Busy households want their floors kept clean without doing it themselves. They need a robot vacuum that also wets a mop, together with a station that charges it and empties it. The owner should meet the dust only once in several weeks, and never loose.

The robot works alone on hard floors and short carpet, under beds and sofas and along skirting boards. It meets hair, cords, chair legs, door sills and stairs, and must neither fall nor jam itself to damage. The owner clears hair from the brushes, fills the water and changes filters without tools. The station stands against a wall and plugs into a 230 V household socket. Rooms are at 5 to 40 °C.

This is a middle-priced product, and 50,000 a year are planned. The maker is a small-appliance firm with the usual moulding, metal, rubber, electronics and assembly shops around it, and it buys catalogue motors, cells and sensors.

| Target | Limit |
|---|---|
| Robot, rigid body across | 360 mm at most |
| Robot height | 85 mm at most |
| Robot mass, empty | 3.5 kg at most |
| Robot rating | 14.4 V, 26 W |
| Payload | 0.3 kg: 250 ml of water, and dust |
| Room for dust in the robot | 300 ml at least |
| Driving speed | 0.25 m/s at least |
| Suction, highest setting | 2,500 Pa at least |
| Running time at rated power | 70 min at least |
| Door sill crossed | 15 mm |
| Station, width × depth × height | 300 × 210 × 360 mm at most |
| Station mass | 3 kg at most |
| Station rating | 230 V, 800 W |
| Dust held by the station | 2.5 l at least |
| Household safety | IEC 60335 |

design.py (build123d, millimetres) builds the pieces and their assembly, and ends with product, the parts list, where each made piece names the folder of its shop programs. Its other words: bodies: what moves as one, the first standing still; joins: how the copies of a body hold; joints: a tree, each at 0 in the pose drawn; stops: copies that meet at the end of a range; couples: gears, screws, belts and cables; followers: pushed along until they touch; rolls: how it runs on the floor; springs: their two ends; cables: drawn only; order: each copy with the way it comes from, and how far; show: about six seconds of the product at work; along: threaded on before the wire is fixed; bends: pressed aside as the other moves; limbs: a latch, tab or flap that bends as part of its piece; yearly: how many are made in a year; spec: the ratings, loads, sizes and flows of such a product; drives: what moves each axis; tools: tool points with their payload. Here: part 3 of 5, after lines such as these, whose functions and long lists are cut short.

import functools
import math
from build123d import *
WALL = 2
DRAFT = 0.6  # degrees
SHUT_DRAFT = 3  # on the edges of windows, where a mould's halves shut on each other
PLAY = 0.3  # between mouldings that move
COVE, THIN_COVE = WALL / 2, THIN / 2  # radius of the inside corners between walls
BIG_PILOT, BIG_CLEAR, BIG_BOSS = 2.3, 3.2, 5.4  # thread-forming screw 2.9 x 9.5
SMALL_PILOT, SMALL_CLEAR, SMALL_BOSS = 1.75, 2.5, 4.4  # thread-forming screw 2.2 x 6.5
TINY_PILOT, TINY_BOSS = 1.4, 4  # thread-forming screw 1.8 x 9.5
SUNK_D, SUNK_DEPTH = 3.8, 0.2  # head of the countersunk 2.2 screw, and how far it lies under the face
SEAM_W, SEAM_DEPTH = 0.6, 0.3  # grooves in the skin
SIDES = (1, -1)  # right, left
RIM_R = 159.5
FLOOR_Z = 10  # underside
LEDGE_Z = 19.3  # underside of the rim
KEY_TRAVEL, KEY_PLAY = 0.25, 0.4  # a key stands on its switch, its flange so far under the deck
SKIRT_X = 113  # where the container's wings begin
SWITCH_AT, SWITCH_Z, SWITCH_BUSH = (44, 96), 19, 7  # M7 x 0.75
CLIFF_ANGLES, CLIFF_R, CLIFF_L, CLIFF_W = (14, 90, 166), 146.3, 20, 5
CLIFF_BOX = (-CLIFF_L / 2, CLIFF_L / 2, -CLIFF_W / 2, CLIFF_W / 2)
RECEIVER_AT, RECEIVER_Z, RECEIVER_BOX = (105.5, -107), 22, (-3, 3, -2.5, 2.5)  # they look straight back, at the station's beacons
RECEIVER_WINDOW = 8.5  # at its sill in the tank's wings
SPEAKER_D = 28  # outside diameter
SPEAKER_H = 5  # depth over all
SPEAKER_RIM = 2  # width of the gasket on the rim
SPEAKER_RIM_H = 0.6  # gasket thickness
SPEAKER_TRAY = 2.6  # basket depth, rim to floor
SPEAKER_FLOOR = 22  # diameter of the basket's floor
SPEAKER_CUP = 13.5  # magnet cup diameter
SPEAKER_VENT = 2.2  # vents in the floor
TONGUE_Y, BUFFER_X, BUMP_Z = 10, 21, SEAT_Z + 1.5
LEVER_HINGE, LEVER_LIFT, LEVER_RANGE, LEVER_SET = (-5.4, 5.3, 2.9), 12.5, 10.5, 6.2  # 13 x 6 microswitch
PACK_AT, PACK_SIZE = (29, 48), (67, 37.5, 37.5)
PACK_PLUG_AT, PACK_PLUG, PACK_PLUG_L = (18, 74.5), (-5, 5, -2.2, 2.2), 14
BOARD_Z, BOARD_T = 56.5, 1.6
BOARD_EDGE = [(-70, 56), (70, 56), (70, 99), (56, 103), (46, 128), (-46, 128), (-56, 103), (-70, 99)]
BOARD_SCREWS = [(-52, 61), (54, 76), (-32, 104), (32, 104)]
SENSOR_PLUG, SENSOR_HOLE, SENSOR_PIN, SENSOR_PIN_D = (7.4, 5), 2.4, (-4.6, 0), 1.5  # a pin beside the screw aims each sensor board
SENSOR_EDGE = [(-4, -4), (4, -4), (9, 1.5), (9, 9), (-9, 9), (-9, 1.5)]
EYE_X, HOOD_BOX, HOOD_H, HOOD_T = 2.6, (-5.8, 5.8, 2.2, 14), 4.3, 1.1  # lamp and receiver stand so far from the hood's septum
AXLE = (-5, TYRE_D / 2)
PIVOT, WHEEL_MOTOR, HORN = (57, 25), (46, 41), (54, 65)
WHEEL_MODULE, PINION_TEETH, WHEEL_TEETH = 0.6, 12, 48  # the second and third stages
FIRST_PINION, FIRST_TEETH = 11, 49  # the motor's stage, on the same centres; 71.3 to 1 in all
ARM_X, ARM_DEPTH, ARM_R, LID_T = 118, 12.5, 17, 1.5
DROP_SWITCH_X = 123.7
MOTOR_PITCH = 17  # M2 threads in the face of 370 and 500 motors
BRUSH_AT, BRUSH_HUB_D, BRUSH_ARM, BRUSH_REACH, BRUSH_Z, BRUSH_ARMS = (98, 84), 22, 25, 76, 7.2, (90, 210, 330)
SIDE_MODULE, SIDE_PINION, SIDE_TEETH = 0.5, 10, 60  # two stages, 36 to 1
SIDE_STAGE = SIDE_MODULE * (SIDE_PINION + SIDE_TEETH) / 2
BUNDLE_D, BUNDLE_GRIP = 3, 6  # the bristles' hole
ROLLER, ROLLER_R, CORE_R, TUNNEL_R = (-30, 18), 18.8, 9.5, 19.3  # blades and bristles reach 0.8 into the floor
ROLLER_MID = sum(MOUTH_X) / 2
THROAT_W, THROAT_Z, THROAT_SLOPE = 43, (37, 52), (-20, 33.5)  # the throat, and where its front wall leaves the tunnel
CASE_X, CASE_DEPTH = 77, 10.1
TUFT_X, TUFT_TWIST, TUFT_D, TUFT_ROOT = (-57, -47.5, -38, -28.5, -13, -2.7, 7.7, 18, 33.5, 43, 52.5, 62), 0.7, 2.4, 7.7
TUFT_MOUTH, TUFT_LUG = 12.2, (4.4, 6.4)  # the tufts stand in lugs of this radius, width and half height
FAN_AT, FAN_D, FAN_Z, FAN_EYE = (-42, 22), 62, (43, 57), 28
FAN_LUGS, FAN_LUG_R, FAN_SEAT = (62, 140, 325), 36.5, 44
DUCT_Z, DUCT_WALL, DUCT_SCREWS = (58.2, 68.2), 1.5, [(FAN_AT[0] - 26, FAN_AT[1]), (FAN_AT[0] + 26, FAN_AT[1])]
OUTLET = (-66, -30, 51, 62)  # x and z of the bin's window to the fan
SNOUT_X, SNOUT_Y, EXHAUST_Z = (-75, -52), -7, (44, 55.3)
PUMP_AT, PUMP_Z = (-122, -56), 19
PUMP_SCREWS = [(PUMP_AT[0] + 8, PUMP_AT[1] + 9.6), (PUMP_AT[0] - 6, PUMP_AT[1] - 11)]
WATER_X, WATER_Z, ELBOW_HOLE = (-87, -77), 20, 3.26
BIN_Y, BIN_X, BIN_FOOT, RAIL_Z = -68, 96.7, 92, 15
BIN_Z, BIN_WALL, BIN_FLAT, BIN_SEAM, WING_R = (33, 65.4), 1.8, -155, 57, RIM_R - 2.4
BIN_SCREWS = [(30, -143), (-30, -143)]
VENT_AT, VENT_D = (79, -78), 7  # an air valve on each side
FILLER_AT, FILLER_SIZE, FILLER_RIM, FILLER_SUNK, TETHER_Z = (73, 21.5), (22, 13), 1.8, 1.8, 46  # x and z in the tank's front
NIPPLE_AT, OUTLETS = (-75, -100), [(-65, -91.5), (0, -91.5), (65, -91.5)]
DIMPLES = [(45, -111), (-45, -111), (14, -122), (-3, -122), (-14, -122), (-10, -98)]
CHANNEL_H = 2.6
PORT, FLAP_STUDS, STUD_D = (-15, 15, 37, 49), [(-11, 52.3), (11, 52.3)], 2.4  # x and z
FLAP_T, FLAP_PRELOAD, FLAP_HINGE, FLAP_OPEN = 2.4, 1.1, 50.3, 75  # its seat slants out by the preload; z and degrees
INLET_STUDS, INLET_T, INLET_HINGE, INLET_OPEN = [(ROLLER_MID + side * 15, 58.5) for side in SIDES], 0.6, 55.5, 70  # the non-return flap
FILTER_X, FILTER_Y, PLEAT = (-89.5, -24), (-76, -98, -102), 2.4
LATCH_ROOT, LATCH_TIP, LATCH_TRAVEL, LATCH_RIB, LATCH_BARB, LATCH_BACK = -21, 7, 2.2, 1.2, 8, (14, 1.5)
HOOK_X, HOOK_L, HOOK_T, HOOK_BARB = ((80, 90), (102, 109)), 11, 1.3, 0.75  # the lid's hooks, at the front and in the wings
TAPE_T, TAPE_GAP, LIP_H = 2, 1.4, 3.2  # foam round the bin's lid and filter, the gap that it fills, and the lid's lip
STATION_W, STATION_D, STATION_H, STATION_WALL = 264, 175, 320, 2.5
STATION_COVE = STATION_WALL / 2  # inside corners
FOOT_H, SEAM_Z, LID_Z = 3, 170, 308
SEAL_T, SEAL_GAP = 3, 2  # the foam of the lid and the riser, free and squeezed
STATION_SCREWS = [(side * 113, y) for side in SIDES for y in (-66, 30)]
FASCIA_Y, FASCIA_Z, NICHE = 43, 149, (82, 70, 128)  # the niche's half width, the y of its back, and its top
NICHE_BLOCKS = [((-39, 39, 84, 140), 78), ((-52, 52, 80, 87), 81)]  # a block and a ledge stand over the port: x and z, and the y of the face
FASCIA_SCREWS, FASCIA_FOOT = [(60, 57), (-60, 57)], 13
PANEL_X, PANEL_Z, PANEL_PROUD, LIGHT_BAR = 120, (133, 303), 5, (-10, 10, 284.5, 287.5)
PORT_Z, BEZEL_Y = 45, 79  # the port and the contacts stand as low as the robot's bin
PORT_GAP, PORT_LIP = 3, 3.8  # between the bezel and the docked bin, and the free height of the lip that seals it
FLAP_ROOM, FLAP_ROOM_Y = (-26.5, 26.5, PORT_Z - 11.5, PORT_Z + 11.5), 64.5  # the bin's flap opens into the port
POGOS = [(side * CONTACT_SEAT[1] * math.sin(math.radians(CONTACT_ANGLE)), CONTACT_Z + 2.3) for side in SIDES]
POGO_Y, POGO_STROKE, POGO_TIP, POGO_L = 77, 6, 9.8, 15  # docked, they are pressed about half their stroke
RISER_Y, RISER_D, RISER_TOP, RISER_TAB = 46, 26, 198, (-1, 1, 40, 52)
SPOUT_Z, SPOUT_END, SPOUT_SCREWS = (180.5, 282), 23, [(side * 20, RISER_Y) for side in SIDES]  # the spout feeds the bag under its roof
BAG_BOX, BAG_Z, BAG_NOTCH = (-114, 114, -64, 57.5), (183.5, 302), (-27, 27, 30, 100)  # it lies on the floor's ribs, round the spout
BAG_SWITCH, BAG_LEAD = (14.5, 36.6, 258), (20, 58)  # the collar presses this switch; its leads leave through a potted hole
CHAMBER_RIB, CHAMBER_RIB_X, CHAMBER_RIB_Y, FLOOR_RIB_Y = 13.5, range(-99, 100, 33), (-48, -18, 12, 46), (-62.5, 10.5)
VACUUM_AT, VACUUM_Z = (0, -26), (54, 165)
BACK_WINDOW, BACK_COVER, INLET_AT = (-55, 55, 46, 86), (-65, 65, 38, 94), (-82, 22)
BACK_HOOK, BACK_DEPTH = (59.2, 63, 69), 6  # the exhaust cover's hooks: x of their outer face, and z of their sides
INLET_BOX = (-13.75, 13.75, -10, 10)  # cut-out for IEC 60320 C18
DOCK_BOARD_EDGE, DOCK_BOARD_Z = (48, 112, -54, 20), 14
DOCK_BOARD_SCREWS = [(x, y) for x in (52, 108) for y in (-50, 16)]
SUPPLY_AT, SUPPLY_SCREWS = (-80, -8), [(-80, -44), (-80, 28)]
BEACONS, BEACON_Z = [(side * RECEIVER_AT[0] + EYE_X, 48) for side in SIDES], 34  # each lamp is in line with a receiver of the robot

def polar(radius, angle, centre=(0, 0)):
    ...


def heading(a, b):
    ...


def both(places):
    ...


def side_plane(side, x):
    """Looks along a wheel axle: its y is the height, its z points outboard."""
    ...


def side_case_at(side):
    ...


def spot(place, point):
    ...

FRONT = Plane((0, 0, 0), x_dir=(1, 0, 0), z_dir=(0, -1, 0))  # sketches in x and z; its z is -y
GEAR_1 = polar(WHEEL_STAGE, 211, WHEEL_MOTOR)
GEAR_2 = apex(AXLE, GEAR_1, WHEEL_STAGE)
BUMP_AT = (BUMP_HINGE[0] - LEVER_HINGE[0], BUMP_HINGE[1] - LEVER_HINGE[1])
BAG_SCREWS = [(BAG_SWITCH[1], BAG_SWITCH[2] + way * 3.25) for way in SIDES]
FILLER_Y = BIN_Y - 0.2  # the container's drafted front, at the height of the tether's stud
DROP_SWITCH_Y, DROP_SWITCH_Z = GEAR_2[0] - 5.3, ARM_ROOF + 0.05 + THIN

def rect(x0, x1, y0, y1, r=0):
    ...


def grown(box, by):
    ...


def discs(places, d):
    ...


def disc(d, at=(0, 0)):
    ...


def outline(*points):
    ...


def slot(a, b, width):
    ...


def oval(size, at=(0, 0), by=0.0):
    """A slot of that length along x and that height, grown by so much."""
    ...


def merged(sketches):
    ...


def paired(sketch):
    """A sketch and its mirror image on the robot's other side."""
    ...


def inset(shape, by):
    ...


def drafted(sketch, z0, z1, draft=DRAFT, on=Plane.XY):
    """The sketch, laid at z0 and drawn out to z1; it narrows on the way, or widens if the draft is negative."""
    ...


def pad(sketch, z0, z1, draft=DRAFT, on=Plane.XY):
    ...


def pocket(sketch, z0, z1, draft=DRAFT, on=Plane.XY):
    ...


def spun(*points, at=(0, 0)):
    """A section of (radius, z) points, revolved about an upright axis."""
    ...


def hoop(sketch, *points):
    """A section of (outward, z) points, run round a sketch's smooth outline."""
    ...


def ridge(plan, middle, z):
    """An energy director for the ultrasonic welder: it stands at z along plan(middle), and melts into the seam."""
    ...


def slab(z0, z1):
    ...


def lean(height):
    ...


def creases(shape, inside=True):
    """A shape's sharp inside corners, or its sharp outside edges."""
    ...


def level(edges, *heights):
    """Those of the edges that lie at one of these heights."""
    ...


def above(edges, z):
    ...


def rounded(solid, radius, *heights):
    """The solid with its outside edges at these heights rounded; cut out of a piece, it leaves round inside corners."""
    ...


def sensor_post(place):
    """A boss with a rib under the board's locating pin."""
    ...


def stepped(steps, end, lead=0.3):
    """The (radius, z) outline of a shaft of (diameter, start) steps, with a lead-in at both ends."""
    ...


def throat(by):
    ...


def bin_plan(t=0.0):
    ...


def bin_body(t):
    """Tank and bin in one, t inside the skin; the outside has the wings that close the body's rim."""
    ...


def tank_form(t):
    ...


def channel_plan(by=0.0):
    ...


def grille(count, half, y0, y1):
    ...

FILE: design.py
def receiver_windows():
    """The dock receivers look through these."""
    return drafted(paired(rect(RECEIVER_AT[0] - RECEIVER_WINDOW / 2, RECEIVER_AT[0] + RECEIVER_WINDOW / 2, -130, -100)), RECEIVER_Z + 0.5, BIN_Z[0], -SHUT_DRAFT)

def make_water_tank():
    (x, _), half, sunk = FILLER_AT, FILLER_SIZE[0] / 2 + FILLER_RIM + 2, FILLER_Y - FILLER_SUNK
    with BuildPart() as tank:
        add(tank_form(0))
        pocket(paired(rect(BIN_X - 0.3, 120, -170, 0)), LEDGE_Z + 0.2, FLOOR_Z, 0)  # the wings lie on the chassis' rim
        add(receiver_windows(), mode=Mode.SUBTRACT)
        fillet([edge for edge in creases(tank.part) if abs((edge % 0.5).Z) > 0.9 and abs((edge @ 0.5).X) > BIN_FOOT], BIN_WALL / 2)
        room = tank_form(BIN_WALL).solid()
        room = room.fillet(BIN_WALL / 2, [edge for edge in creases(room, False).filter_by_position(Axis.Z, 0, BIN_Z[0] - 1) if abs((edge @ 0.5).X) > 40 or (edge @ 0.5).Y > BIN_Y - 5])
        room -= drafted(discs(BIN_SCREWS, 8.2), BIN_Z[0], FLOOR_Z, -DRAFT)  # posts, welded to the bin, keep the screws dry
        room -= drafted(rect(x - half, x + half, sunk - BIN_WALL + 0.1, BIN_Y), BIN_Z[0] - 1.4, FLOOR_Z, -DRAFT)
        add(room - drafted(rect(-30, 30, -160, -146.5) + rect(-20.3, 20.3, -150, -133.3), FLOOR_Z, FLOOR_Z + 7.4), mode=Mode.SUBTRACT)
        pocket(grille(5, 18.5, -146.5, -135) + grille(7, 26, -153, -148.5), FLOOR_Z, FLOOR_Z + 5.6)
        ribbed = (disc(2 * 142) - disc(2 * 135)) & merged([outline((0, 0), polar(170, a), polar(170, a + 3.6)) for a in (-58.5, -54.3, -50.1)])
        add(drafted(paired(ribbed), FLOOR_Z, 18) - tank_form(0.7), mode=Mode.SUBTRACT)
        add(drafted(paired(rect(57, 57 + SEAM_W, -146, -119)), FLOOR_Z, LEDGE_Z, 0) - tank_form(SEAM_DEPTH), mode=Mode.SUBTRACT)
        pocket((disc(2 * 130.6) - disc(2 * (130.6 - SEAM_W))) + discs(DIMPLES, 1.8), FLOOR_Z, FLOOR_Z + SEAM_DEPTH, 0)
        tab = rect(VENT_AT[0] + 5.4, 87, VENT_AT[1] - 0.7, VENT_AT[1] + 0.7)
        pocket(rect(-86, 86, -84, -72, 4) - tab + channel_plan(2) - channel_plan(1), FLOOR_Z, FLOOR_Z + 0.5)  # the mop's seat and the channel's outline
        pad(channel_plan(3) - channel_plan(1.52), FLOOR_Z + BIN_WALL, FLOOR_Z + BIN_WALL + 0.8)  # locates the channel for welding
        pocket(discs(BIN_SCREWS, 5), BIN_Z[0] - 9.6, FLOOR_Z, -DRAFT)
        pocket(discs(BIN_SCREWS, SMALL_BOSS + 0.5), BIN_Z[0], BIN_Z[0] - 8)
        pocket(discs(BIN_SCREWS, SMALL_CLEAR), BIN_Z[0] - 10, BIN_Z[0] - 8, 0)
        pocket(discs(both([VENT_AT]), VENT_D) + discs(OUTLETS, 1.2), FLOOR_Z, FLOOR_Z + BIN_WALL, 0)
        pocket(discs([(x, WATER_Z) for x in WATER_X], 6), -BIN_Y, -BIN_Y + 3, 0, FRONT)
        pocket(oval(FILLER_SIZE, FILLER_AT, FILLER_RIM + PLAY), -BIN_Y, -sunk, 0, FRONT)  # the filler is uppermost when the container stands on its tail
        pocket(oval(FILLER_SIZE, FILLER_AT), -BIN_Y, -sunk + 3, 0, FRONT)
        add([ridge(bin_plan, BIN_WALL / 2 + lean(BIN_Z[1] - BIN_Z[0]), BIN_Z[0]), ridge(lambda r: discs(BIN_SCREWS, 2 * r), 3.3, BIN_Z[0]), ridge(channel_plan, 0.75, FLOOR_Z + BIN_WALL)])
    return tank.part


def make_water_channel():
    """Welded on the tank's floor; it spreads the pump's water to the outlets."""
    floor = FLOOR_Z + BIN_WALL
    with BuildPart() as channel:
        pad(channel_plan(1.5), floor, floor + CHANNEL_H)
        pad(disc(3.1, NIPPLE_AT), floor + CHANNEL_H, floor + 7)
        pocket(channel_plan(), floor, floor + CHANNEL_H / 2)
        pocket(disc(1.4, NIPPLE_AT), floor + 1, floor + 7, 0.5)
    return channel.part


def filter_posts():
    """The two channels that take the filters"""
    x0, x1 = FILTER_X
    return rect(x0 - 1.7, x1 + 1.7, FILTER_Y[2] - 1.7, BIN_Y - 1) - rect(x0, x1, FILTER_Y[2], FILTER_Y[0]) - rect(x0 + 3, x1 - 3, -100, -60)


def at_hooks(by, *points):
    """A section of (depth into the bin's wall, z) points at each of the lid's four hooks."""
    (x0, x1), (x2, x3) = HOOK_X
    front = [drafted(outline(*[(BIN_Y - a, z) for a, z in points]), side * (x0 - by), side * (x1 + by), 0, Plane.YZ) for side in SIDES]
    return front + list((spun(*[(WING_R + a, z) for a, z in points]) & drafted(paired(rect(x2 - by, x3 + by, -170, 0)), 0, 80, 0)).solids())


def bin_seam():
    return paired(rect(39, SKIRT_X, -400, 0)) - disc(2 * (RIM_R - 0.1 - SEAM_DEPTH)) - rect(-400, 400, -100, 0)


def bin_front_holes():
    return throat(0) + rect(*OUTLET, 1.5) + discs([*INLET_STUDS, (FILLER_AT[0], TETHER_Z)], STUD_D)


def make_dust_bin():
    low, high = BIN_Z
    ledge, catch, seat = high - LATCH_RIB - LATCH_TRAVEL, high - HOOK_L + 2.3, BIN_FLAT + 0.4
    x0, x1, foot, _ = flap_box()
    with BuildPart() as tub:
        add(bin_body(0) & slab(low, high))
        add(bin_body(BIN_WALL) & slab(low + BIN_WALL, high), mode=Mode.SUBTRACT)
        add(drafted(filter_posts(), low + 1, high - 0.1, 0.5) - drafted(rect(-BIN_X, 0, BIN_Y - 5.2, 0), high - LIP_H - 0.1, high, 0))
        fillet(creases(tub.part), BIN_WALL / 2)
        pad(bin_plan(BIN_WALL + 0.5) - bin_plan(BIN_WALL + 1.6), low, low - 1.2)  # locates in the tank
        pad(discs(BIN_SCREWS, SMALL_BOSS), low - 8, low, -DRAFT)
        pocket(discs(BIN_SCREWS, SMALL_PILOT), low - 8, low, 0.5)
        pocket(bin_front_holes(), -BIN_Y - 1, -BIN_Y + 2.6, 0, FRONT)
        pocket(rect(*flap_box(PLAY), 2), -BIN_FLAT + 1, -seat, 0, FRONT)
        pad(outline((seat + 0.5, FLAP_HINGE), (seat, FLAP_HINGE), (seat - FLAP_PRELOAD, foot), (seat + 0.5, foot)), x0, x1, 0, Plane.YZ)  # the slanted seat bends the flap
        pocket(rect(*PORT, 2) + discs(FLAP_STUDS, STUD_D), -BIN_FLAT + 2, -BIN_FLAT - 2.6, 0, FRONT)
        pocket(bin_seam(), BIN_SEAM - SEAM_W / 2, BIN_SEAM + SEAM_W / 2, 0)
        add(at_hooks(PLAY, (-1, catch), (HOOK_BARB + 0.15, catch), (HOOK_BARB + 0.15, catch - 2.7), (-1, catch - 2.7)), mode=Mode.SUBTRACT)
        pad(rect(LATCH_TIP - LATCH_BACK[0], LATCH_TIP, BIN_FLAT, BIN_FLAT + LATCH_BACK[1]), high, high + BIN_WALL)  # backs the latch, and a ledge ends its travel
        pad(rect(-3, LATCH_TIP, BIN_FLAT - 1.2, BIN_FLAT + 1), ledge, ledge - 1)
    return tub.part


def flap_box(by=0.0):
    return grown((PORT[0] - 2.5, PORT[1] + 2.5, PORT[2] - 2, FLAP_STUDS[0][1] + 2.5), by)


def leaning_hooks(*points):
    """A section at each of the lid's hooks, between sides that lean toward the hook's tip."""
    spans = paired(merged([rect(x0 - 0.6, x1 + 0.6, -170, 0) for x0, x1 in HOOK_X]))
    sides = drafted(spans, BIN_Z[1] + BIN_WALL + 1, BIN_Z[1] - HOOK_L - 1, SHUT_DRAFT)
    return [prism & sides for prism in at_hooks(1, *points)]


def hook_windows(foot):
    """Through the lid and down to foot, over each hook's barb."""
    top = BIN_Z[1] + BIN_WALL + 1
    return leaning_hooks((-0.27, top), (HOOK_BARB + 0.75, top), (HOOK_BARB + 0.1, foot), (-0.15, foot))


def make_bin_lid():
    """Four hooks hold it on the bin. A sprung tongue at its tail catches behind the shell's lip; a thumb presses the lug at its tip down."""
    low, high = BIN_Z[1], BIN_Z[1] + BIN_WALL
    edge, lip, foot, back = BIN_FLAT - 0.15, BIN_WALL + TAPE_GAP, BIN_Z[1] - HOOK_L, -0.25 - HOOK_T
    wings = (disc(2 * RIM_R) - disc(2 * WING_R)) & rect(-SKIRT_X + 0.9, SKIRT_X - 0.9, -170, 0)
    plan = (rect(-BIN_X, BIN_X, -170, BIN_Y) & disc(2 * RIM_R)) + wings + rect(-LATCH_TIP, LATCH_TIP + 1, -RIM_R - 2, edge, 1)
    with BuildPart() as lid:
        pad(plan, low, high)
        pad(plan & rect(LATCH_ROOT - 8, 8 - LATCH_ROOT, -170, edge), low, low - LATCH_RIB)  # stiffens the tongue, and keeps the hooks home
        pad(bin_plan(lip) - bin_plan(lip + 1.7), low, low - LIP_H)
        pocket(rect(LATCH_ROOT, LATCH_TIP + 1.3, edge, BIN_FLAT + LATCH_BACK[1] + 0.15) + rect(LATCH_TIP + 0.1, LATCH_TIP + 1.3, -170, BIN_FLAT), low - LATCH_RIB, high, 0)
        barb = outline((edge, high - 0.5), (edge, high), (edge - 1.3, high + 1.5), (edge - 1.6, high + 1.5), (edge - 1.6, high - 0.5))
        pad(barb, LATCH_TIP - LATCH_BARB, LATCH_TIP, 0, Plane.YZ)
        add(at_hooks(1.5, (1, low), (1, high), (back, high), (back, low)))
        add(leaning_hooks((HOOK_BARB, low), (HOOK_BARB, foot + 1.7), (-0.6, foot), (back + 0.1, foot), (back, low)))
        add(hook_windows(foot + 2.2), mode=Mode.SUBTRACT)
    return lid.part


def stud(at, wall):
    """A barbed rubber stud, pulled through a wall that lies under z = 0."""
    r = STUD_D / 2 - 0.02
    return spun((0, 0), (r, 0), (r, -wall), (r + 0.45, -wall), (r + 0.45, -wall - 0.45), (0.8, -wall - 2), (0, -wall - 2), at=at)


def make_emptying_flap():
    """Moulded flat, it hangs on two studs, presses on its slanted seat, and opens when the station sucks; z = 0 is its inner face"""
    with BuildPart() as flap:
        pad(rect(*flap_box(), 2), 0, FLAP_T, 0)
        add([stud(at, 1.55) for at in FLAP_STUDS])
    return flap.part


def inlet_box():
    return (ROLLER_MID - THROAT_W / 2 - 1.5, ROLLER_MID + THROAT_W / 2 + 1.5, THROAT_Z[0] - 1.5, INLET_STUDS[0][1] + 2.5)


def make_inlet_flap():
    """Hangs inside the bin over its inlet: the air lifts it, and the dirt presses it shut; z = 0 is its seat"""
    with BuildPart() as flap:
        pad(rect(*inlet_box(), 3), 0, INLET_T, 0)
        add([stud(at, BIN_WALL) for at in INLET_STUDS])
    return flap.part


def make_tank_plug():
    """Squeezed in the filler, with a bead behind the wall, a tab to pull it by and a tether to the bin; its z points out of the tank"""
    seat, behind, top, tether = -FILLER_SUNK, -FILLER_SUNK - BIN_WALL - 0.1, FILLER_SIZE[1] / 2, TETHER_Z - FILLER_AT[1]
    with BuildPart() as plug:
        pad(oval(FILLER_SIZE, by=FILLER_RIM), 0, seat, 0)
        add(hoop(oval(FILLER_SIZE), (0.15, seat), (0.15, behind), (0.5, behind), (0.5, behind - 0.4), (-0.5, behind - 1.9), (-1.4, behind - 1.9), (-1.5, seat)))
        pad(rect(-2.5, 2.5, top, tether) + disc(7, (0, tether)), 0, 1, 0)
        pad(rect(-6, 6, top - 1, top + 0.8, 0.6), 0, 10, 1)
        add(stud((0, tether), BIN_WALL + 0.05))
    return plug.part


# ---- Station
def station_plan(t=0.0):
    x, y = STATION_W / 2 - t, STATION_D / 2 - t
    front = x - lean(2 * y - 21)  # the sides have the fascia's draft
    with BuildSketch() as plan:
        with BuildLine():
            Polyline((-front, y - 21), (-x, -y), (x, -y), (front, y - 21))
            ThreePointArc((front, y - 21), (0, y), (-front, y - 21))
        make_face()
        fillet(plan.vertices().group_by(Axis.Y)[0], 14 - t)
        fillet(plan.vertices().group_by(Axis.Y)[-1], 21 - t)
    return plan.sketch


@functools.cache
def station_body(t):
    """The station's outer form, t inside its skin."""
    return drafted(station_plan(t), LID_Z, 0)


def niche(t):
    """The recess for the robot's tail, t deeper; drawn out toward the robot."""
    recess = drafted(rect(-NICHE[0] - t, NICHE[0] + t, -20, NICHE[2] + t, 4 + t), -NICHE[1] + t, -100, -3, FRONT)
    return recess - [drafted(rect(*grown(box, -t)), -NICHE[1] + t, -y + t, 1, FRONT) for box, y in NICHE_BLOCKS]


BACK = Location((0, -STATION_D / 2 + lean(LID_Z), 0), (DRAFT, 0, 0)) * FRONT.location  # the lower housing's back wall


def back_openings():
    """The inlet's cut-out, slots for the exhaust cover's hooks, and a grille that keeps fingers from the mains while the exhaust filter is changed."""
    edge, low, high = BACK_HOOK
    hooks = paired(rect(edge - 1.9, edge + 0.15, low - PLAY, high + PLAY))
    return merged([slot((x, BACK_WINDOW[2] + 6), (x, BACK_WINDOW[3] - 6), 5) for x in range(-48, 49, 8)]) + Pos(*INLET_AT) * rect(*INLET_BOX, 2) + hooks


def fascia_opening(play):
    return drafted(rect(FASCIA_Y + 2 * play, 120, -10, FASCIA_Z - play, 3), -150, 150, 0, Plane.YZ)


def make_lower_housing():
    floor, wall = FOOT_H + STATION_WALL, STATION_WALL
    with BuildPart() as housing:
        add(station_body(0) & slab(FOOT_H, SEAM_Z))
        add(rounded(station_body(wall) & slab(floor, SEAM_Z), STATION_COVE, floor), mode=Mode.SUBTRACT)
        add(fascia_opening(0) & slab(floor, SEAM_Z), mode=Mode.SUBTRACT)
        pocket(rect(-150, 150, FASCIA_Y, 100) - inset(station_plan(), lean(LID_Z) + wall + PLAY) + rect(-NICHE[0] - 3, NICHE[0] + 3, NICHE[1] - 2.6, 100), floor, FOOT_H, 0)
        pad(discs(STATION_SCREWS, 11), SEAM_Z, floor, -DRAFT)
        pocket(discs(STATION_SCREWS, 7), SEAM_Z - 2.5, FOOT_H, -DRAFT)
        pad(discs(STATION_SCREWS, BIG_BOSS), SEAM_Z - 2.5, SEAM_Z - 8)
        pad(disc(48, VACUUM_AT) - disc(42.6, VACUUM_AT), floor, VACUUM_Z[0] - 4)
        for places, top, d in ((DOCK_BOARD_SCREWS + SUPPLY_SCREWS, DOCK_BOARD_Z, BIG_BOSS), (FASCIA_SCREWS, FASCIA_FOOT, BIG_BOSS)):
            pad(discs(places, d), top, floor, -DRAFT)
        pad(merged([sensor_post(Pos(*at)) for at in BEACONS]), BEACON_Z, floor, -DRAFT)
        pad(merged([Pos(*at) * disc(SENSOR_PIN_D, SENSOR_PIN) for at in BEACONS]), BEACON_Z, BEACON_Z + BOARD_T - 0.1, 2)
        pad(rect(*grown(RISER_TAB, 1.8)), PORT_Z - RISER_D / 2, floor, -DRAFT)  # the riser stands in this socket
        fillet(level(creases(housing.part), floor).filter_by(lambda edge: edge.length > WALL), STATION_COVE)
        pocket(rect(*grown(RISER_TAB, 0.25)), PORT_Z - RISER_D / 2, floor)
        pocket(discs(STATION_SCREWS, BIG_PILOT), SEAM_Z, SEAM_Z - 8, 0.5)
        pocket(discs(DOCK_BOARD_SCREWS + SUPPLY_SCREWS, BIG_PILOT), DOCK_BOARD_Z, floor - 0.7, 0.5)
        pocket(discs(FASCIA_SCREWS, BIG_PILOT), FASCIA_FOOT, floor - 0.9, 0.5)
        pocket(discs(BEACONS, SMALL_PILOT), BEACON_Z, BEACON_Z - 12, 0.5)
        pocket(back_openings(), 1, -wall - 0.5, 0, Plane(BACK))
    return housing.part


def fascia_room():
    return drafted(rect(-150, 150, FOOT_H, FASCIA_Z - 0.1), -FASCIA_Y - 0.2, -100, DRAFT, FRONT) & fascia_opening(0.1)


def make_fascia():
    """The dark front that lets the beacons through, with the niche, the port's bezel and the contacts' turrets."""
    t, (ledge, _) = STATION_WALL - 0.2, NICHE_BLOCKS[1]
    with BuildPart() as fascia:
        recess, back = niche(0).solid(), (station_body(t) - niche(t)).solid()
        add(station_body(0) - recess.fillet(COVE, creases(recess, False).filter_by_position(Axis.Y, 0, STATION_D / 2)))
        pad(rect(-35, 35, PORT_Z - 15.5, PORT_Z + 15.5, 4), -NICHE[1], -BEZEL_Y, 1, FRONT)
        pad(discs(POGOS, 10), -NICHE[1], -POGO_Y, 1, FRONT)
        add(back.fillet(COVE, [edge for edge in creases(back, False).filter_by_position(Axis.Z, 1, FASCIA_Z) if not ledge[2] < (edge @ 0.5).Z < ledge[3] - t]), mode=Mode.SUBTRACT)
        add(fascia_room(), mode=Mode.INTERSECT)
        pad(rect(*grown(FLAP_ROOM, WALL), 4), -NICHE[1] + 1, -FLAP_ROOM_Y + WALL, 1, FRONT)
        pocket(rect(*FLAP_ROOM, 2), -BEZEL_Y, -FLAP_ROOM_Y, 1, FRONT)
        fillet([edge for edge in creases(fascia.part) if (edge @ 0.5).Z < ledge[2] - t and any(abs((edge @ 0.5).Y - y) < 0.01 for y in (NICHE[1], NICHE[1] - t, FLAP_ROOM_Y))], COVE)  # round the port
        pocket(paired(rect(28.8, 33, PORT_Z - 11, PORT_Z + 11, 1)), -NICHE[1] + t + COVE, -BEZEL_Y + WALL, DRAFT, FRONT)
        pad(paired(rect(32.5, 34.3, PORT_Z - 6, PORT_Z + 6)), -BEZEL_Y, -BEZEL_Y - PORT_GAP, 1, FRONT)  # the robot stops on these
        arcs = (disc(RISER_D + 3.4, (0, PORT_Z)) - disc(RISER_D + 0.2, (0, PORT_Z))) & rect(-20, 20, PORT_Z - 10, PORT_Z + 10)
        pad(arcs, -FLAP_ROOM_Y + WALL, -FLAP_ROOM_Y + WALL + 2.8, 3, FRONT)  # centre the riser's end
        pocket(disc(RISER_D - 4, (0, PORT_Z)), -FLAP_ROOM_Y + 3, -FLAP_ROOM_Y - 1, 0, FRONT)
        pocket(discs(POGOS, 6) + disc(6.6, (0, FASCIA_Z - 9.5)), -NICHE[1] + 3, -100, 0, FRONT)
        for x, y in FASCIA_SCREWS:  # forked feet
            pad(rect(x - 6, x + 6, FASCIA_FOOT, FASCIA_FOOT + WALL), -NICHE[1] + 1, -y + 4, 0.5, FRONT)
            pocket(slot((x, y), (x, y - 6), BIG_CLEAR), FASCIA_FOOT - 1, FASCIA_FOOT + 3, 0)
    return fascia.part


def chamber():
    """The air round the bag. Ribs let the walls bear a blocked port's 20 kPa; the corners at the walls and the floor are round"""
    floor, top = SEAM_Z + STATION_WALL, LID_Z - 8
    ribs = merged([rect(x - 0.5, x + 0.5, -100, 100) for x in CHAMBER_RIB_X] + [rect(-140, 140, y - 0.5, y + 0.5) for y in CHAMBER_RIB_Y])
    with BuildPart() as room:
        add(station_body(STATION_WALL) & slab(floor, LID_Z))
        pocket(ribs & (station_plan(WALL) - station_plan(CHAMBER_RIB)), top, floor - 1, -0.55)
        fillet(creases(room.part, False).filter_by_position(Axis.Z, 0, top - 1), STATION_COVE)
    return room.part


def make_upper_housing():
    """The bag's chamber; its floor has the grille over the fan."""
    floor = SEAM_Z + STATION_WALL
    with BuildPart() as housing:
        add(station_body(0) & slab(SEAM_Z, LID_Z - SEAL_GAP))
        chamfer(housing.faces().sort_by(Axis.Z)[0].edges(), 0.6)
        add(chamber(), mode=Mode.SUBTRACT)
        edge = lean(LID_Z - SEAM_Z) + STATION_WALL + 0.2
        pad(paired(rect(55.8, 57.6, -79.5, 74.5)), SEAM_Z, SEAM_Z - 20)  # beams against the suction, each side of the motor
        fillet(level(creases(housing.part), SEAM_Z), STATION_COVE)
        pad(station_plan(edge) - station_plan(edge + 1.5), SEAM_Z, SEAM_Z - 3)  # locates in the lower housing
        pad(disc(RISER_D + 4, (0, RISER_Y)), floor, SPOUT_Z[0] - SEAL_GAP)
        pad(merged([rect(-60, 60, y - 0.9, y + 0.9) for y in FLOOR_RIB_Y]), BAG_Z[0], floor, -DRAFT)  # from beam to beam
        fillet(level(creases(housing.part), floor), STATION_COVE)
        pad(disc(72, VACUUM_AT) - disc(69, VACUUM_AT), floor, floor + 6)
        pad(discs(SPOUT_SCREWS, BIG_BOSS), SPOUT_Z[0], floor, -DRAFT)
        pocket(discs(SPOUT_SCREWS, BIG_PILOT), SPOUT_Z[0], floor - 0.7, 0.5)
        pocket(merged([rect(x - 2, x + 2, VACUUM_AT[1] - math.sqrt(27 ** 2 - x * x), VACUUM_AT[1] + math.sqrt(27 ** 2 - x * x), 1) for x in range(-21, 22, 7)]), SEAM_Z, floor, 0)
        pocket(disc(RISER_D + 0.5, (0, RISER_Y)), SEAM_Z, SPOUT_Z[0], -0.5)
        pocket(discs(STATION_SCREWS, BIG_CLEAR) + disc(2.4, BAG_LEAD), SEAM_Z, floor, 0)
    return housing.part


def make_station_lid():
    with BuildPart() as lid:
        pad(station_plan(), LID_Z, STATION_H)
        fillet(lid.faces().sort_by(Axis.Z)[-1].edges(), 2)
        pad(rect(-23, 23, STATION_D / 2 - 12, STATION_D / 2 + 2.5), LID_Z, LID_Z + 7, 28)  # finger lip
        pocket(station_plan(WALL), LID_Z, STATION_H - STATION_WALL)
        pad(station_plan(STATION_WALL + 0.8) - station_plan(STATION_WALL + 2.4), STATION_H - STATION_WALL, LID_Z - 6)  # enters the chamber
        ribs = merged([rect(x - 0.75, x + 0.75, -100, 100) for x in range(-98, 99, 28)]) & station_plan(STATION_WALL + 1.6)
        pad(ribs, STATION_H - STATION_WALL, LID_Z - 3.5)  # against the suction
    return lid.part


def make_lid_gasket():
    with BuildPart() as gasket:
        pad(station_plan(0.1) - station_plan(3.2), 0, SEAL_T, 0)
    return gasket.part


def light_slot(by=0.0):
    x0, x1, z0, z1 = LIGHT_BAR
    r = (z1 - z0) / 2
    return slot((x0 + r, z0 + r), (x1 - r, z0 + r), 2 * (r + by))


def make_front_panel():
    face = (-PANEL_X, PANEL_X, *PANEL_Z)
    with BuildPart() as panel:
        add(station_body(-PANEL_PROUD) & drafted(rect(*face, 24), -50, -100, 1, FRONT))
        add(station_body(WALL - PANEL_PROUD) & drafted(rect(*grown(face, -WALL), 22), -50, -100, 1, FRONT), mode=Mode.SUBTRACT)
        add(station_body(0), mode=Mode.SUBTRACT)
        pocket(light_slot(), -80, -100, 0, FRONT)
    return panel.part


def make_light_bar():
    with BuildPart() as bar:
        pad(light_slot(0.03), 0, 2.4)
        pad(light_slot(1), -1, 0)
    return bar.part


def make_riser():
    """The elbow from the port up into the bag's chamber, with a tab that stands in the floor"""
    reach, flange = FLAP_ROOM_Y - WALL, SEAM_Z - SEAL_GAP
    with BuildPart() as riser:
        pad(disc(RISER_D, (0, RISER_Y)), PORT_Z, RISER_TOP, 0)
        for side in SIDES:  # the flange under the seal, drafted from the parting
            add(drafted(rect(RISER_Y - 20, RISER_Y + 20, flange - WALL, flange), 0, side * 20, DRAFT, Plane.YZ) & drafted(disc(RISER_D + 8, (0, RISER_Y)), flange - 3, flange + 1, 0))
        pad(disc(RISER_D - 0.2, (0, PORT_Z)), -RISER_Y, -reach, 0, FRONT)
        with Locations((0, RISER_Y, PORT_Z)):
            Sphere(RISER_D / 2, rotation=(0, 90, 0))
        pad(rect(*RISER_TAB[2:], PORT_Z - RISER_D / 2 - 12, PORT_Z - 10), *RISER_TAB[:2], 0, Plane.YZ)
        pocket(disc(RISER_D - 3.4, (0, RISER_Y)), RISER_TOP, PORT_Z - 8, 0.5)
        pocket(disc(RISER_D - 4.6, (0, PORT_Z)), -reach, -RISER_Y - 2, 2.5, FRONT)
    return riser.part


def spout_bores():
    """The upright one with the socket for the riser, and the nozzle's."""
    foot, top = SPOUT_Z
    upright = [drafted(disc(RISER_D + 0.9, (0, RISER_Y)), foot, RISER_TOP + 0.2, 0.5), drafted(disc(RISER_D - 3.4, (0, RISER_Y)), RISER_TOP, top + 7, 0.5)]
    return upright, drafted(disc(RISER_D - 4, (0, top)), -SPOUT_END, -RISER_Y - 2, 2.5, FRONT)


def make_bag_spout():
    """Leads the dirt on from the riser, and into the bag under its roof"""
    (foot, top), (upright, nozzle) = SPOUT_Z, spout_bores()
    with BuildPart() as spout:
        pad(disc(RISER_D, (0, RISER_Y)), foot, top, 0)
        pad(disc(RISER_D + 4, (0, RISER_Y)), foot, RISER_TOP + WALL, 0)
        pad(disc(RISER_D - 0.2, (0, top)), -RISER_Y, -SPOUT_END, 0, FRONT)
        with Locations((0, RISER_Y, top)):
            Sphere(RISER_D / 2, rotation=(0, 90, 0))
        for x, y in SPOUT_SCREWS:  # forked feet
            pad(rect(y - 5, y + 5, foot, foot + WALL), x / 2, x * 1.2, 0.5, Plane.YZ)
            pocket(slot((x, y), (1.5 * x, y), BIG_CLEAR), foot - 1, foot + 3, 0)
        pad(slot(*BAG_SCREWS, TINY_BOSS), BAG_SWITCH[0], 6, -DRAFT, Plane.YZ)
        pocket(discs(BAG_SCREWS, TINY_PILOT), BAG_SWITCH[0], BAG_SWITCH[0] - 4.4, 0.5, Plane.YZ)
        add([*upright, nozzle], mode=Mode.SUBTRACT)
    return spout.part


def make_motor_cup():
    with BuildPart() as cup:
        add(spun((0, 0), (19, 0), (19, -4), (21.3, -4), (21.7, 0), (25, 0), (25, 4), (21, 4), (20.5, 9), (17.5, 9), (17.5, 4), (0, 4)))
    return cup.part


def make_motor_seal():
    with BuildPart() as seal:
        pad(disc(90) - disc(60), 0, 7, 0)
    return seal.part


def make_riser_seal():
    with BuildPart() as seal:
        pad(disc(RISER_D + 8) - disc(RISER_D), 0, SEAL_T, 0)
    return seal.part


def make_port_seal():
    """A lip that yields to about 1 N, so that it doesn't push the robot off its contacts; the suction draws it tight"""
    x0, x1, z0, z1 = FLAP_ROOM
    with BuildPart() as seal:
        add(hoop(rect(x0, x1, (z0 - z1) / 2, (z1 - z0) / 2, 2.5), (0, 0), (1.9, 0), (1.9, 0.9), (4.2, PORT_LIP - 0.5), (3.55, PORT_LIP), (0.95, 1), (0, 1)))
    return seal.part


def make_exhaust_cover():
    """Drawn on the back wall, its z pointing out."""
    with BuildPart() as cover:
        pad(rect(*BACK_COVER, 22), 0, BACK_DEPTH + WALL, 3)
        fillet(cover.faces().sort_by(Axis.Z)[-1].edges(), 3)
        pocket(rect(*grown(BACK_COVER, -WALL), 20), 0, BACK_DEPTH, 3)
        fillet(creases(cover.part), COVE)
        pad(rect(*BACK_WINDOW, 8) - rect(*grown(BACK_WINDOW, -1.45), 6.6), BACK_DEPTH + 0.5, 0)
        pocket(merged([slot((-45, z), (45, z), 2.5) for z in range(51, 82, 6)]), BACK_DEPTH + WALL, BACK_DEPTH - 0.5, 0)  # louvres
        (x, low, high), root, catch = BACK_HOOK, BACK_DEPTH + 0.5, -STATION_WALL - 0.1
        # two hooks snap behind the back wall, and their leaning barbs, each formed by a slide, let go at a pull
        pad(paired(outline((x - 1.1, root), (x - 1, catch - 2.4), (x - 0.3, catch - 2.4), (x + 0.6, catch - 0.6), (x, catch), (x + 0.1, root))), -high, -low, 0, FRONT)
    return cover.part


# ---- Boards, bare
def board(edge, holes, d):
    with BuildPart() as laminate:
        pad(edge - discs(holes, d), 0, BOARD_T, 0)
    return laminate.part


def make_main_board():
    return board(outline(*BOARD_EDGE), BOARD_SCREWS, BIG_CLEAR)


def make_sensor_board():
    return board(outline(*SENSOR_EDGE) - disc(SENSOR_PIN_D + 0.1, SENSOR_PIN), [(0, 0)], SENSOR_HOLE)


def hood_cells():
    return paired(rect(HOOD_T / 2, HOOD_BOX[1] - HOOD_T, HOOD_BOX[2] + HOOD_T, HOOD_BOX[3] + 1))


def make_sensor_hood():
    """Parts a sensor board's lamp from its receiver, and narrows both beams. It lies under the board's screw, and against its front edge"""
    x0, x1, y0, y1 = HOOD_BOX
    with BuildPart() as shade:
        pad(rect(*HOOD_BOX), 0, HOOD_H + HOOD_T)
        add(drafted(rect(2 * x0, 2 * x1, -y1, y1), 0, HOOD_H + HOOD_T, SHUT_DRAFT), mode=Mode.INTERSECT)  # its mouth leans
        pad(rect(x0, x1, SENSOR_EDGE[3][1] + 0.1, y1), 0, 0.2 - BOARD_T)
        pad(rect(-2.6, 2.6, -2.6, y0 + 1, 0.8), 0, HOOD_T)
        for cell in drafted(hood_cells(), -BOARD_T, HOOD_H).solids():
            add(cell.fillet(HOOD_T / 2, above(cell.edges(), -BOARD_T)), mode=Mode.SUBTRACT)
        pocket(disc(SENSOR_HOLE), 0, HOOD_T, 0)
    return shade.part


def make_station_board():
    return board(rect(*DOCK_BOARD_EDGE), DOCK_BOARD_SCREWS, BIG_CLEAR)


# ---- Bought parts
def turned(*points):
    with BuildPart() as part:
        add(spun(*points))
    return part.part


def block(box, z0, z1, r=0):
    with BuildPart() as part:
        pad(rect(*box, r), z0, z1, 0)
    return part.part


def tube(bore, d, length):
    return turned((bore / 2, 0), (d / 2, 0), (d / 2, length), (bore / 2, length))


def dowel(d, length):
    return turned(*stepped([(d, 0)], length, 0.2))


def pan_screw(d, length, head, high, point):
    with BuildPart() as screw:
        add(spun((0, -length), (d / 2 - point / 2, -length), (d / 2, point - length), (d / 2, 0), (head / 2, 0), (head / 2, high * 0.55), (head / 3, high), (0, high)))
        pocket(rect(-head / 4, head / 4, -0.25, 0.25) + rect(-0.25, 0.25, -head / 4, head / 4), high, high / 3, 0)
    return screw.part


def sunk_screw(d, length, point):
    """z = 0 is its head's face."""
    with BuildPart() as screw:
        add(spun((0, -length), (d / 2 - point / 2, -length), (d / 2, point - length), (d / 2, d / 2 - SUNK_D / 2 - 0.3), (SUNK_D / 2, -0.3), (SUNK_D / 2, 0), (0, 0)))
        pocket(rect(-0.95, 0.95, -0.25, 0.25) + rect(-0.25, 0.25, -0.95, 0.95), 0, -0.8, 0)
    return screw.part


def can_motor(d, length, boss, boss_h, shaft, pitch, thread):
    """A brushed motor's can, below its face at z = 0, with two threads along x and two solder tags at its tail."""
    with BuildPart() as can:
        add(spun((shaft / 2 + 0.03, -length), (d / 2 - 0.5, -length), (d / 2, 0.5 - length), (d / 2, -0.6), (d / 2 - 0.6, 0), (boss / 2, 0), (boss / 2, boss_h), (shaft / 2 + 0.03, boss_h)))
        pocket(discs(both([(pitch / 2, 0)]), thread), 0, -4, 0)
        pad(paired(rect(d / 2 - 3.6, d / 2 - 3.2, -1, 1)), -length, -length - 3, 0)
    return can.part


def make_wheel_motor():
    """370 motor with its Hall board and socket."""
    with BuildPart() as motor:
        add(can_motor(24.4, 30.8, 6.4, 1.3, 2, MOTOR_PITCH, 2))
        pad(disc(24) - disc(5), -30.8, -32, 0)
        pad(rect(8, 11.5, -6, 6), -32, -36.5, 0)
    return motor.part


def make_wheel_motor_rotor():
    """Its shaft, with the eight-pole magnet."""
    return turned((0, -35.6), (7, -35.6), (7, -32.6), (1, -32.6), (1, 5), (0, 5))


def make_side_motor():
    return can_motor(32, 19.5, 6.4, 1.3, 2, MOTOR_PITCH, 2)


def make_roller_motor():
    return can_motor(27.7, 37.8, 10, 2, 2.3, 16, 2.5)

def make_fan():
    """The blower's volute, with its motor below, about its axis."""
    low, high = FAN_Z
    x0, x1, y = SNOUT_X[0] - FAN_AT[0], SNOUT_X[1] - FAN_AT[0], SNOUT_Y - FAN_AT[1]
    lugs, ears = [polar(FAN_LUG_R, angle) for angle in FAN_LUGS], [(x - FAN_AT[0], 0) for x, _ in DUCT_SCREWS]
    with BuildPart() as fan:
        pad(disc(FAN_D) + rect(x0, x1, y, 0), low, high, 0)
        pad(merged([slot(lug, polar(FAN_LUG_R - 7, angle), 8.5) for lug, angle in zip(lugs, FAN_LUGS)]) - discs(lugs, 5.5), FAN_SEAT + 1.5, FAN_SEAT + 3, 0)
        pad(disc(30), low, low - 14, 0)
        pocket(disc(FAN_D - 3) + rect(x0 + 2, x1 - 2, y - 1, 0) - discs(ears, 5), low + 2.5, high - 1.5, 0)
        pocket(disc(FAN_EYE), low + 3, high, 0)
        pocket(disc(3.06), low + 3, low - 12, 0)
        pocket(discs(ears, SMALL_PILOT), high, high - 6, 0)
    return fan.part


def make_impeller():
    low, high = FAN_Z[0] + 3, FAN_Z[1] - 2.2
    with BuildPart() as impeller:
        add(spun((0, low - 14), (1.5, low - 14), (1.5, low), (22, low), (22, low + 1), (5, low + 1), (2, low + 5), (0, low + 5)))
        pad(merged([slot(polar(11, 40 * k), polar(21.3, 40 * k + 42), 0.9) for k in range(9)]), low + 1, high, 0)
    return impeller.part


def make_fan_grommet():
    return turned((1.45, 0), (4, 0), (4, 1.5), (2.75, 1.5), (2.75, 3), (4, 3), (4, 4.5), (1.45, 4.5))


def make_pump():
    """A diaphragm pump on its motor, along x, with two feet and two nozzles."""
    x, y = PUMP_AT
    with BuildPart() as pump:
        pad(disc(14, (y, PUMP_Z + 7)), x - 16, x + 4, 0, Plane.YZ)
        pad(rect(x + 4, x + 16, y - 7, y + 7, 1.5), PUMP_Z, PUMP_Z + 14, 0)
        pad(merged([slot(screw, (screw[0], y), 5) for screw in PUMP_SCREWS]) - discs(PUMP_SCREWS, SMALL_CLEAR), PUMP_Z, PUMP_Z + WALL, 0)
        pad(discs([(y + s * 3.5, WATER_Z + 3) for s in SIDES], 2.6), x + 16, x + 20, 0, Plane.YZ)
    return pump.part


def make_hose_elbow():
    """z = 0 is the tip of the spigot that enters the tank."""
    with BuildPart() as elbow:
        pad(disc(3.2), 0, 11, 0)
        pad(disc(5), 7, 8.2, 0)
        pad(disc(3, (0, 9.4)), 0, 4.5, 0, Plane.YZ)
        pocket(disc(1.6), 0, 10, 0)
        pocket(disc(1.5, (0, 9.4)), 0, 4.5, 0, Plane.YZ)
    return elbow.part


def make_switch_case():
    """13 x 6 subminiature microswitch with its three pins."""
    with BuildPart() as case:
        pad(rect(-6.4, 6.4, -1.5, 5) - discs(both([(3.25, 0)]), 2), 0, 5.8, 0)
        pocket(disc(1.3, LEVER_HINGE[:2]), 1.2, 4.6, 0)
        pad(merged([rect(x - 0.25, x + 0.25, -5, -1.5) for x in (-5.08, 0, 5.08)]), 2.3, 3.5, 0)
    return case.part


def switch_arm(length):
    with BuildPart() as lever:
        pad(disc(1.2) + rect(0, length, -0.15, 0.15), -1.6, 1.6, 0)
    return lever.part


def make_key_switch():
    """6 x 6 x 7 tact switch, without its stem."""
    with BuildPart() as case:
        pad(rect(-3, 3, -3, 3), 0, 3.5, 0)
        pocket(disc(3.56), 3.5, 1.5 - KEY_TRAVEL, 0)
    return case.part


def make_power_switch():
    r = SWITCH_BUSH / 2
    with BuildPart() as switch:
        add(spun((0, -7), (1.9, -7), (2.2, -6.6), (2.2, -5), (r, -5), (r, 0), (6, 0), (6, 11), (0, 11)))
        pad(paired(rect(2, 2.4, -1, 1)), 11, 15, 0)
    return switch.part


def make_switch_nut():
    with BuildPart() as nut:
        pad(disc(9.4) - disc(SWITCH_BUSH), 0, -2.2, 0)
        pocket(rect(-5, 5, -0.6, 0.6), -1.6, -2.2, 0)
    return nut.part


def lugs(half, panel, width, length, on=FRONT):
    """Two snaps that spring out behind a panel under z = 0, from a body nearly as wide as its cut-out."""
    z = -panel - 0.1
    pad(paired(outline((half - 0.5, z), (half + 0.6, z), (half - 0.5, z - length))), -width / 2, width / 2, 0, on)


def make_pack_plug():
    """Three-pole panel socket in the well's roof, with the pack's plug in it."""
    with BuildPart() as plug:
        pad(rect(*grown(PACK_PLUG, -0.1)), -PACK_PLUG_L, 4, 0)
        pad(rect(*grown(PACK_PLUG, 1)), 0, 1, 0)
        lugs(PACK_PLUG[1], WALL, 3, 2)
    return plug.part


def make_cliff_sensor():
    with BuildPart() as sensor:
        pad(rect(*grown(CLIFF_BOX, -0.1), 2), 0, -3.2, 0)
        pad(rect(*grown(CLIFF_BOX, 0.5), 2), 0, 11, 0)
        lugs(CLIFF_W / 2, WALL, 6, 1.1, Plane.YZ)
        pocket(paired(rect(0.6, 8, -1.7, 1.7, 1)), -3.2, -2, 0)  # emitter and receiver
    return sensor.part


def make_speaker_basket():
    a, b, g = SPEAKER_D / 2 - SPEAKER_RIM - 0.8, SPEAKER_FLOOR / 2, -SPEAKER_RIM_H
    with BuildPart() as basket:
        with BuildSketch(Plane.XZ):  # 0.5 mm sheet, pressed to a tray with a flat rim
            with BuildLine():
                Polyline((0, -SPEAKER_TRAY), (b, -SPEAKER_TRAY), (a, g), (SPEAKER_D / 2, g), (SPEAKER_D / 2, g - 0.5), (a + 0.5, g - 0.5), (b + 0.4, -SPEAKER_TRAY - 0.5), (0, -SPEAKER_TRAY - 0.5), close=True)
            make_face()
        revolve(axis=Axis.Z)
        with PolarLocations((SPEAKER_CUP + SPEAKER_FLOOR) / 4, 6):
            Cylinder(SPEAKER_VENT / 2, 100, mode=Mode.SUBTRACT)
        with Locations((0, 0, -SPEAKER_H)):
            Cylinder(SPEAKER_CUP / 2, SPEAKER_H - SPEAKER_TRAY, align=(Align.CENTER, Align.CENTER, Align.MIN))  # the magnet in its cup
        fillet(basket.edges().group_by(Axis.Z)[0], 0.5)
    return basket.part


def make_speaker_cone():
    a, g, c = SPEAKER_D / 2 - SPEAKER_RIM, -SPEAKER_RIM_H, SPEAKER_CUP * 0.36
    roll, low = 0.07 * SPEAKER_D, -SPEAKER_TRAY + 0.6
    with BuildPart() as cone:
        with BuildSketch(Plane.XZ):  # rim, roll, cone and dome: one curve drawn twice, 0.25 mm apart
            with BuildLine():
                for up in (0, 0.25):
                    Line((a - 0.02, g + up), (a - 0.8, g + up))
                    ThreePointArc((a - 0.8, g + up), (a - 0.8 - roll / 2, g + up + 0.1 * roll), (a - 0.8 - roll, g + up))
                    Line((a - 0.8 - roll, g + up), (c, low + up))
                    ThreePointArc((c, low + up), (c / 2, low + up + 0.19 * c), (0, low + up + 0.25 * c))
                Line((a - 0.02, g), (a - 0.02, g + 0.25))
                Line((0, low + 0.25 * c), (0, low + 0.25 * c + 0.25))
            make_face()
        revolve(axis=Axis.Z)
    return cone.part


def make_speaker_gasket():
    with BuildPart() as gasket:
        Cylinder(SPEAKER_D / 2, SPEAKER_RIM_H, align=(Align.CENTER, Align.CENTER, Align.MAX))
        Cylinder(SPEAKER_D / 2 - SPEAKER_RIM, SPEAKER_RIM_H, align=(Align.CENTER, Align.CENTER, Align.MAX), mode=Mode.SUBTRACT)
    return gasket.part


def make_speaker_terminals():
    wide = (SPEAKER_FLOOR - SPEAKER_CUP) / 2 - 0.6
    with BuildPart() as terminals:
        with Locations((0, -(SPEAKER_FLOOR + SPEAKER_CUP) / 4, -SPEAKER_TRAY - 0.5)):
            Box(SPEAKER_CUP * 0.38, wide, 0.6, align=(Align.CENTER, Align.CENTER, Align.MAX))
        with Locations((-SPEAKER_CUP * 0.1, -(SPEAKER_FLOOR + SPEAKER_CUP) / 4, -SPEAKER_TRAY - 1.1), (SPEAKER_CUP * 0.1, -(SPEAKER_FLOOR + SPEAKER_CUP) / 4, -SPEAKER_TRAY - 1.1)):
            Cylinder(min(wide, SPEAKER_CUP * 0.2) * 0.4, 0.2, align=(Align.CENTER, Align.CENTER, Align.MAX))  # solder
    return terminals.part


def make_battery():
    """Four sleeved cells along x, with their protection board."""
    length, width, _ = PACK_SIZE
    with BuildPart() as pack:
        pad(rect(-width / 2, width / 2, 0, width, width / 4), -length / 2, length / 2, 0, Plane.YZ)
    return pack.part


def make_clip():
    """DIN 6799 3.2"""
    with BuildPart() as clip:
        pad(disc(7) - disc(3.2) - rect(0, 4, -1.42, 1.42), 0, 0.6, 0)
    return clip.part


def make_side_tuft():
    """A bundle of bristles along x, as it lies on the floor; the fan at its end is drawn in five strands."""
    rows = [(BRUSH_ARM, BRUSH_Z, 3.06, 3.06), (34, 5.8, 4.2, 2.6), (46, 2.8, 6.2, 2.1), (60, 1.2, 8.6, 1.7), (BRUSH_REACH, 0.9, 11, 1.5)]
    with BuildPart() as tuft:
        for x, z, width, height in rows:
            with BuildSketch(Plane.YZ.offset(x)):
                with Locations((0, z)):
                    Ellipse(width / 2, height / 2 - 0.01)
        loft()
        pad(disc(BUNDLE_D - 0.06, (0, BRUSH_Z)), BRUSH_ARM - BUNDLE_GRIP, BRUSH_ARM + 0.5, 0, Plane.YZ)
        pocket(merged([outline((38, y * 0.42), (BRUSH_REACH + 1, y - 0.25), (BRUSH_REACH + 1, y + 0.25)) for y in (-3.3, -1.1, 1.1, 3.3)]), -1, 9, 0)
    return tuft.part


def make_roller_tuft():
    with BuildPart() as tuft:
        pad(disc(TUFT_D - 0.06), TUFT_ROOT, TUFT_MOUTH + 0.2, 0)
        for z, width in ((TUFT_MOUTH + 0.2, TUFT_D - 0.1), (ROLLER_R, 7)):
            with BuildSketch(Plane.XY.offset(z)):
                Ellipse(width / 2, 1.1)
        loft()
    return tuft.part


def filter_box():
    """The frame of the HEPA filter, in (x, z)."""
    return grown((*FILTER_X, BIN_Z[0] + BIN_WALL, BIN_Z[1]), -TAPE_GAP + 0.1)


def make_hepa_filter():
    """A deep pleated pack in its frame, with 250 cm2 of paper."""
    (x0, x1, low, high), (front, back, _) = filter_box(), FILTER_Y
    with BuildPart() as pack:
        pad(rect(x0, x1, back, front - 0.1), low, high, 0)
        starts = [x0 + 1.6 + PLEAT * k for k in range(int((x1 - x0 - 2.8) / PLEAT))]
        pocket(merged([outline((x, front), (x + PLEAT / 2 - 0.2, back + 1.5), (x + PLEAT - 0.4, front)) for x in starts]), low + 2, high - 2, 0)
    return pack.part


def make_foam_filter():
    with BuildPart() as foam:
        pad(rect(FILTER_X[0] + 0.1, FILTER_X[1] - 0.1, FILTER_Y[2], FILTER_Y[1]), BIN_Z[0] + BIN_WALL, BIN_Z[1] - 0.1, 0)
        fillet(foam.edges().filter_by_position(Axis.Z, 0, BIN_Z[1] - 1).filter_by_position(Axis.Y, -170, FILTER_Y[1] - 1), COVE)
    return foam.part


def make_hepa_gasket():
    with BuildPart() as gasket:
        pad(rect(*grown(filter_box(), TAPE_T), TAPE_T) - rect(*filter_box()), -FILTER_Y[0] + COVE, -FILTER_Y[1], 0, FRONT)
    return gasket.part


def make_bin_gasket():
    """Foam tape round the lid's lip."""
    lip = BIN_WALL + TAPE_GAP
    with BuildPart() as tape:
        with BuildSketch() as outer:
            add(bin_plan(lip - TAPE_T))
            fillet(outer.vertices(), TAPE_T / 2)
        pad(outer.sketch - bin_plan(lip), BIN_Z[1] - 0.1, BIN_Z[1] - 3.1, 0)
    return tape.part


def make_tank_valve():
    """A grommet with one sealing bead, and a slit that shuts by itself; it is drawn as the spigot holds it open."""
    return turned((1.9, -0.35), (3.7, -0.35), (3.7, 0.15), (3.2, 0.15), (3.2, 2), (4.2, 2), (4.2, 3.2), (2.6, 3.2), (2.5, 5.8), (1.4, 6.2), (1.4, 9.5), (0.7, 9.5), (0.7, 5.3), (1.7, 5.1),
                  (1.7, 3.6), (1.5, 3.2), (1.5, 2.6), (1.7, 2.2))


def make_air_valve():
    """A duckbill that lets air into the tank as the pump draws."""
    r = VENT_D / 2 + 0.2
    return turned((1.5, -0.8), (r + 1.2, -0.8), (r + 1.5, 0), (r, 0), (r, 1.35), (r + 0.4, 1.35), (r + 0.4, 2), (0.5, 5.4), (0, 5.4), (0, 4.6), (1.5, 2))


def bag_form(t):
    solid = drafted(rect(*grown(BAG_BOX, -t), 20 - t), BAG_Z[0] + t, BAG_Z[1] - t, 0)
    return solid.fillet(12 - t, solid.edges().group_by(Axis.Z)[-1]) - drafted(rect(*grown(BAG_NOTCH, t)), 0, STATION_H, 0)


def make_bag():
    """The filled 3 l bag. Its collar is pushed on the spout, and has a slit rubber that shuts when it is drawn off; it is drawn open."""
    with BuildPart() as bag:
        add(bag_form(0) - bag_form(1.5))
        pocket(disc(RISER_D - 0.6, (0, SPOUT_Z[1])), -BAG_NOTCH[2] - 1, -BAG_NOTCH[2] + 3, 0, FRONT)
    return bag.part


def make_vacuum_motor():
    """Mains vacuum motor, standing on its tail; the fan's shell is on top."""
    high = VACUUM_Z[1] - VACUUM_Z[0]
    return turned((0, 0), (17.5, 0), (17.5, 10), (35, 14), (35, high - 42), (55, high - 38), (55, high - 4), (51, high), (19, high), (19, high - 2), (52, high - 5),
                  (52, high - 24), (4.03, high - 24), (4.03, 6), (0, 6))


def make_vacuum_rotor():
    high = VACUUM_Z[1] - VACUUM_Z[0]
    with BuildPart() as rotor:
        add(spun((0, 6.1), (4, 6.1), (4, high - 23.8), (47, high - 23.8), (47, high - 22), (6, high - 22), (6, high - 14), (0, high - 14)))
        pad(merged([slot(polar(17, 40 * k), polar(46, 40 * k + 50), 1) for k in range(9)]), high - 22, high - 10, 0)
    return rotor.part


def make_power_supply():
    x, y = SUPPLY_AT
    with BuildPart() as supply:
        pad(rect(x - 18, x + 18, y - 31, y + 31, 2), DOCK_BOARD_Z, DOCK_BOARD_Z + 23, 0)
        pad(slot(*SUPPLY_SCREWS, 9) - discs(SUPPLY_SCREWS, BIG_CLEAR), DOCK_BOARD_Z, DOCK_BOARD_Z + WALL, 0)
    return supply.part


def make_mains_inlet():
    """IEC 60320 C18, snapped into the back wall"""
    with BuildPart() as inlet:
        pad(rect(*grown(INLET_BOX, -0.2), 2.3), 0, -16, 0)
        pad(rect(-15.5, 15.5, -12, 12, 2), 0, 3, 0)
        lugs(INLET_BOX[1], STATION_WALL, 8, 6)
        pocket(outline((-12.3, -8.3), (12.3, -8.3), (12.3, 3.3), (7.3, 8.3), (-7.3, 8.3), (-12.3, 3.3)) - paired(rect(6, 8, -4, 0)), 3, -13.5, 0)
        pad(paired(rect(6.6, 7.4, -4.4, 0.4)), -16, -24, 0)
    return inlet.part


# ---- Where the copies stand
def meshed(turn, teeth, centre, other_teeth, other_centre):
    """How a gear is turned so that it meshes with one that is turned by turn."""
    line = heading(centre, other_centre)
    return line + 180 + 180 / other_teeth - (turn - line) * teeth / other_teeth


def in_arm(side, at=(0, 0), depth=0.0, turn=0.0):
    return side_plane(side, ARM_X).location * Location((side * at[0], at[1], depth), 90 + side * (turn - 90))


def in_case(at=(0, 0), depth=0.0, turn=0.0):
    return side_plane(1, CASE_X).location * Location((*at, depth), turn)


def from_above(places, z):
    return [Pos(x, y, z) for x, y in places]


def from_below(places, z):
    return [Location((x, y, z), (180, 0, 0)) for x, y in places]


def facing(x, y, z, way):
    """A place whose z points along y by way, and whose y is up."""
    return Plane((x, y, z), x_dir=(-way, 0, 0), z_dir=(0, way, 0)).location


def across(x, at, way):
    """A place whose z points along x by way."""
    return Plane((x, *at), x_dir=(0, way, 0), z_dir=(way, 0, 0)).location


def drop_switch_at(side):
    return Plane((side * DROP_SWITCH_X + 2.9, DROP_SWITCH_Y, DROP_SWITCH_Z + 5), x_dir=(0, 1, 0), z_dir=(-1, 0, 0)).location


def bump_switch_at(side):
    """The left one lies on its other side."""
    return Plane((side * BUMP_AT[0], BUMP_AT[1], BUMP_Z + 2.9 * (1 - side)), x_dir=(side, 0, 0), z_dir=(0, 0, side)).location


GEAR_2_TURN = meshed(0, WHEEL_TEETH, AXLE, PINION_TEETH, GEAR_2)
GEAR_1_TURN = meshed(GEAR_2_TURN, WHEEL_TEETH, GEAR_2, PINION_TEETH, GEAR_1)
PINION_TURN = meshed(GEAR_1_TURN, FIRST_TEETH, GEAR_1, FIRST_PINION, WHEEL_MOTOR)
BRUSHES = both([BRUSH_AT])
SIDE_LAYS = [spot(side_case_at(side), (SIDE_STAGE, 0))[:2] for side in SIDES]
SIDE_LAY_TURNS = [meshed(0, SIDE_TEETH, brush, SIDE_PINION, lay) for brush, lay in zip(BRUSHES, SIDE_LAYS)]
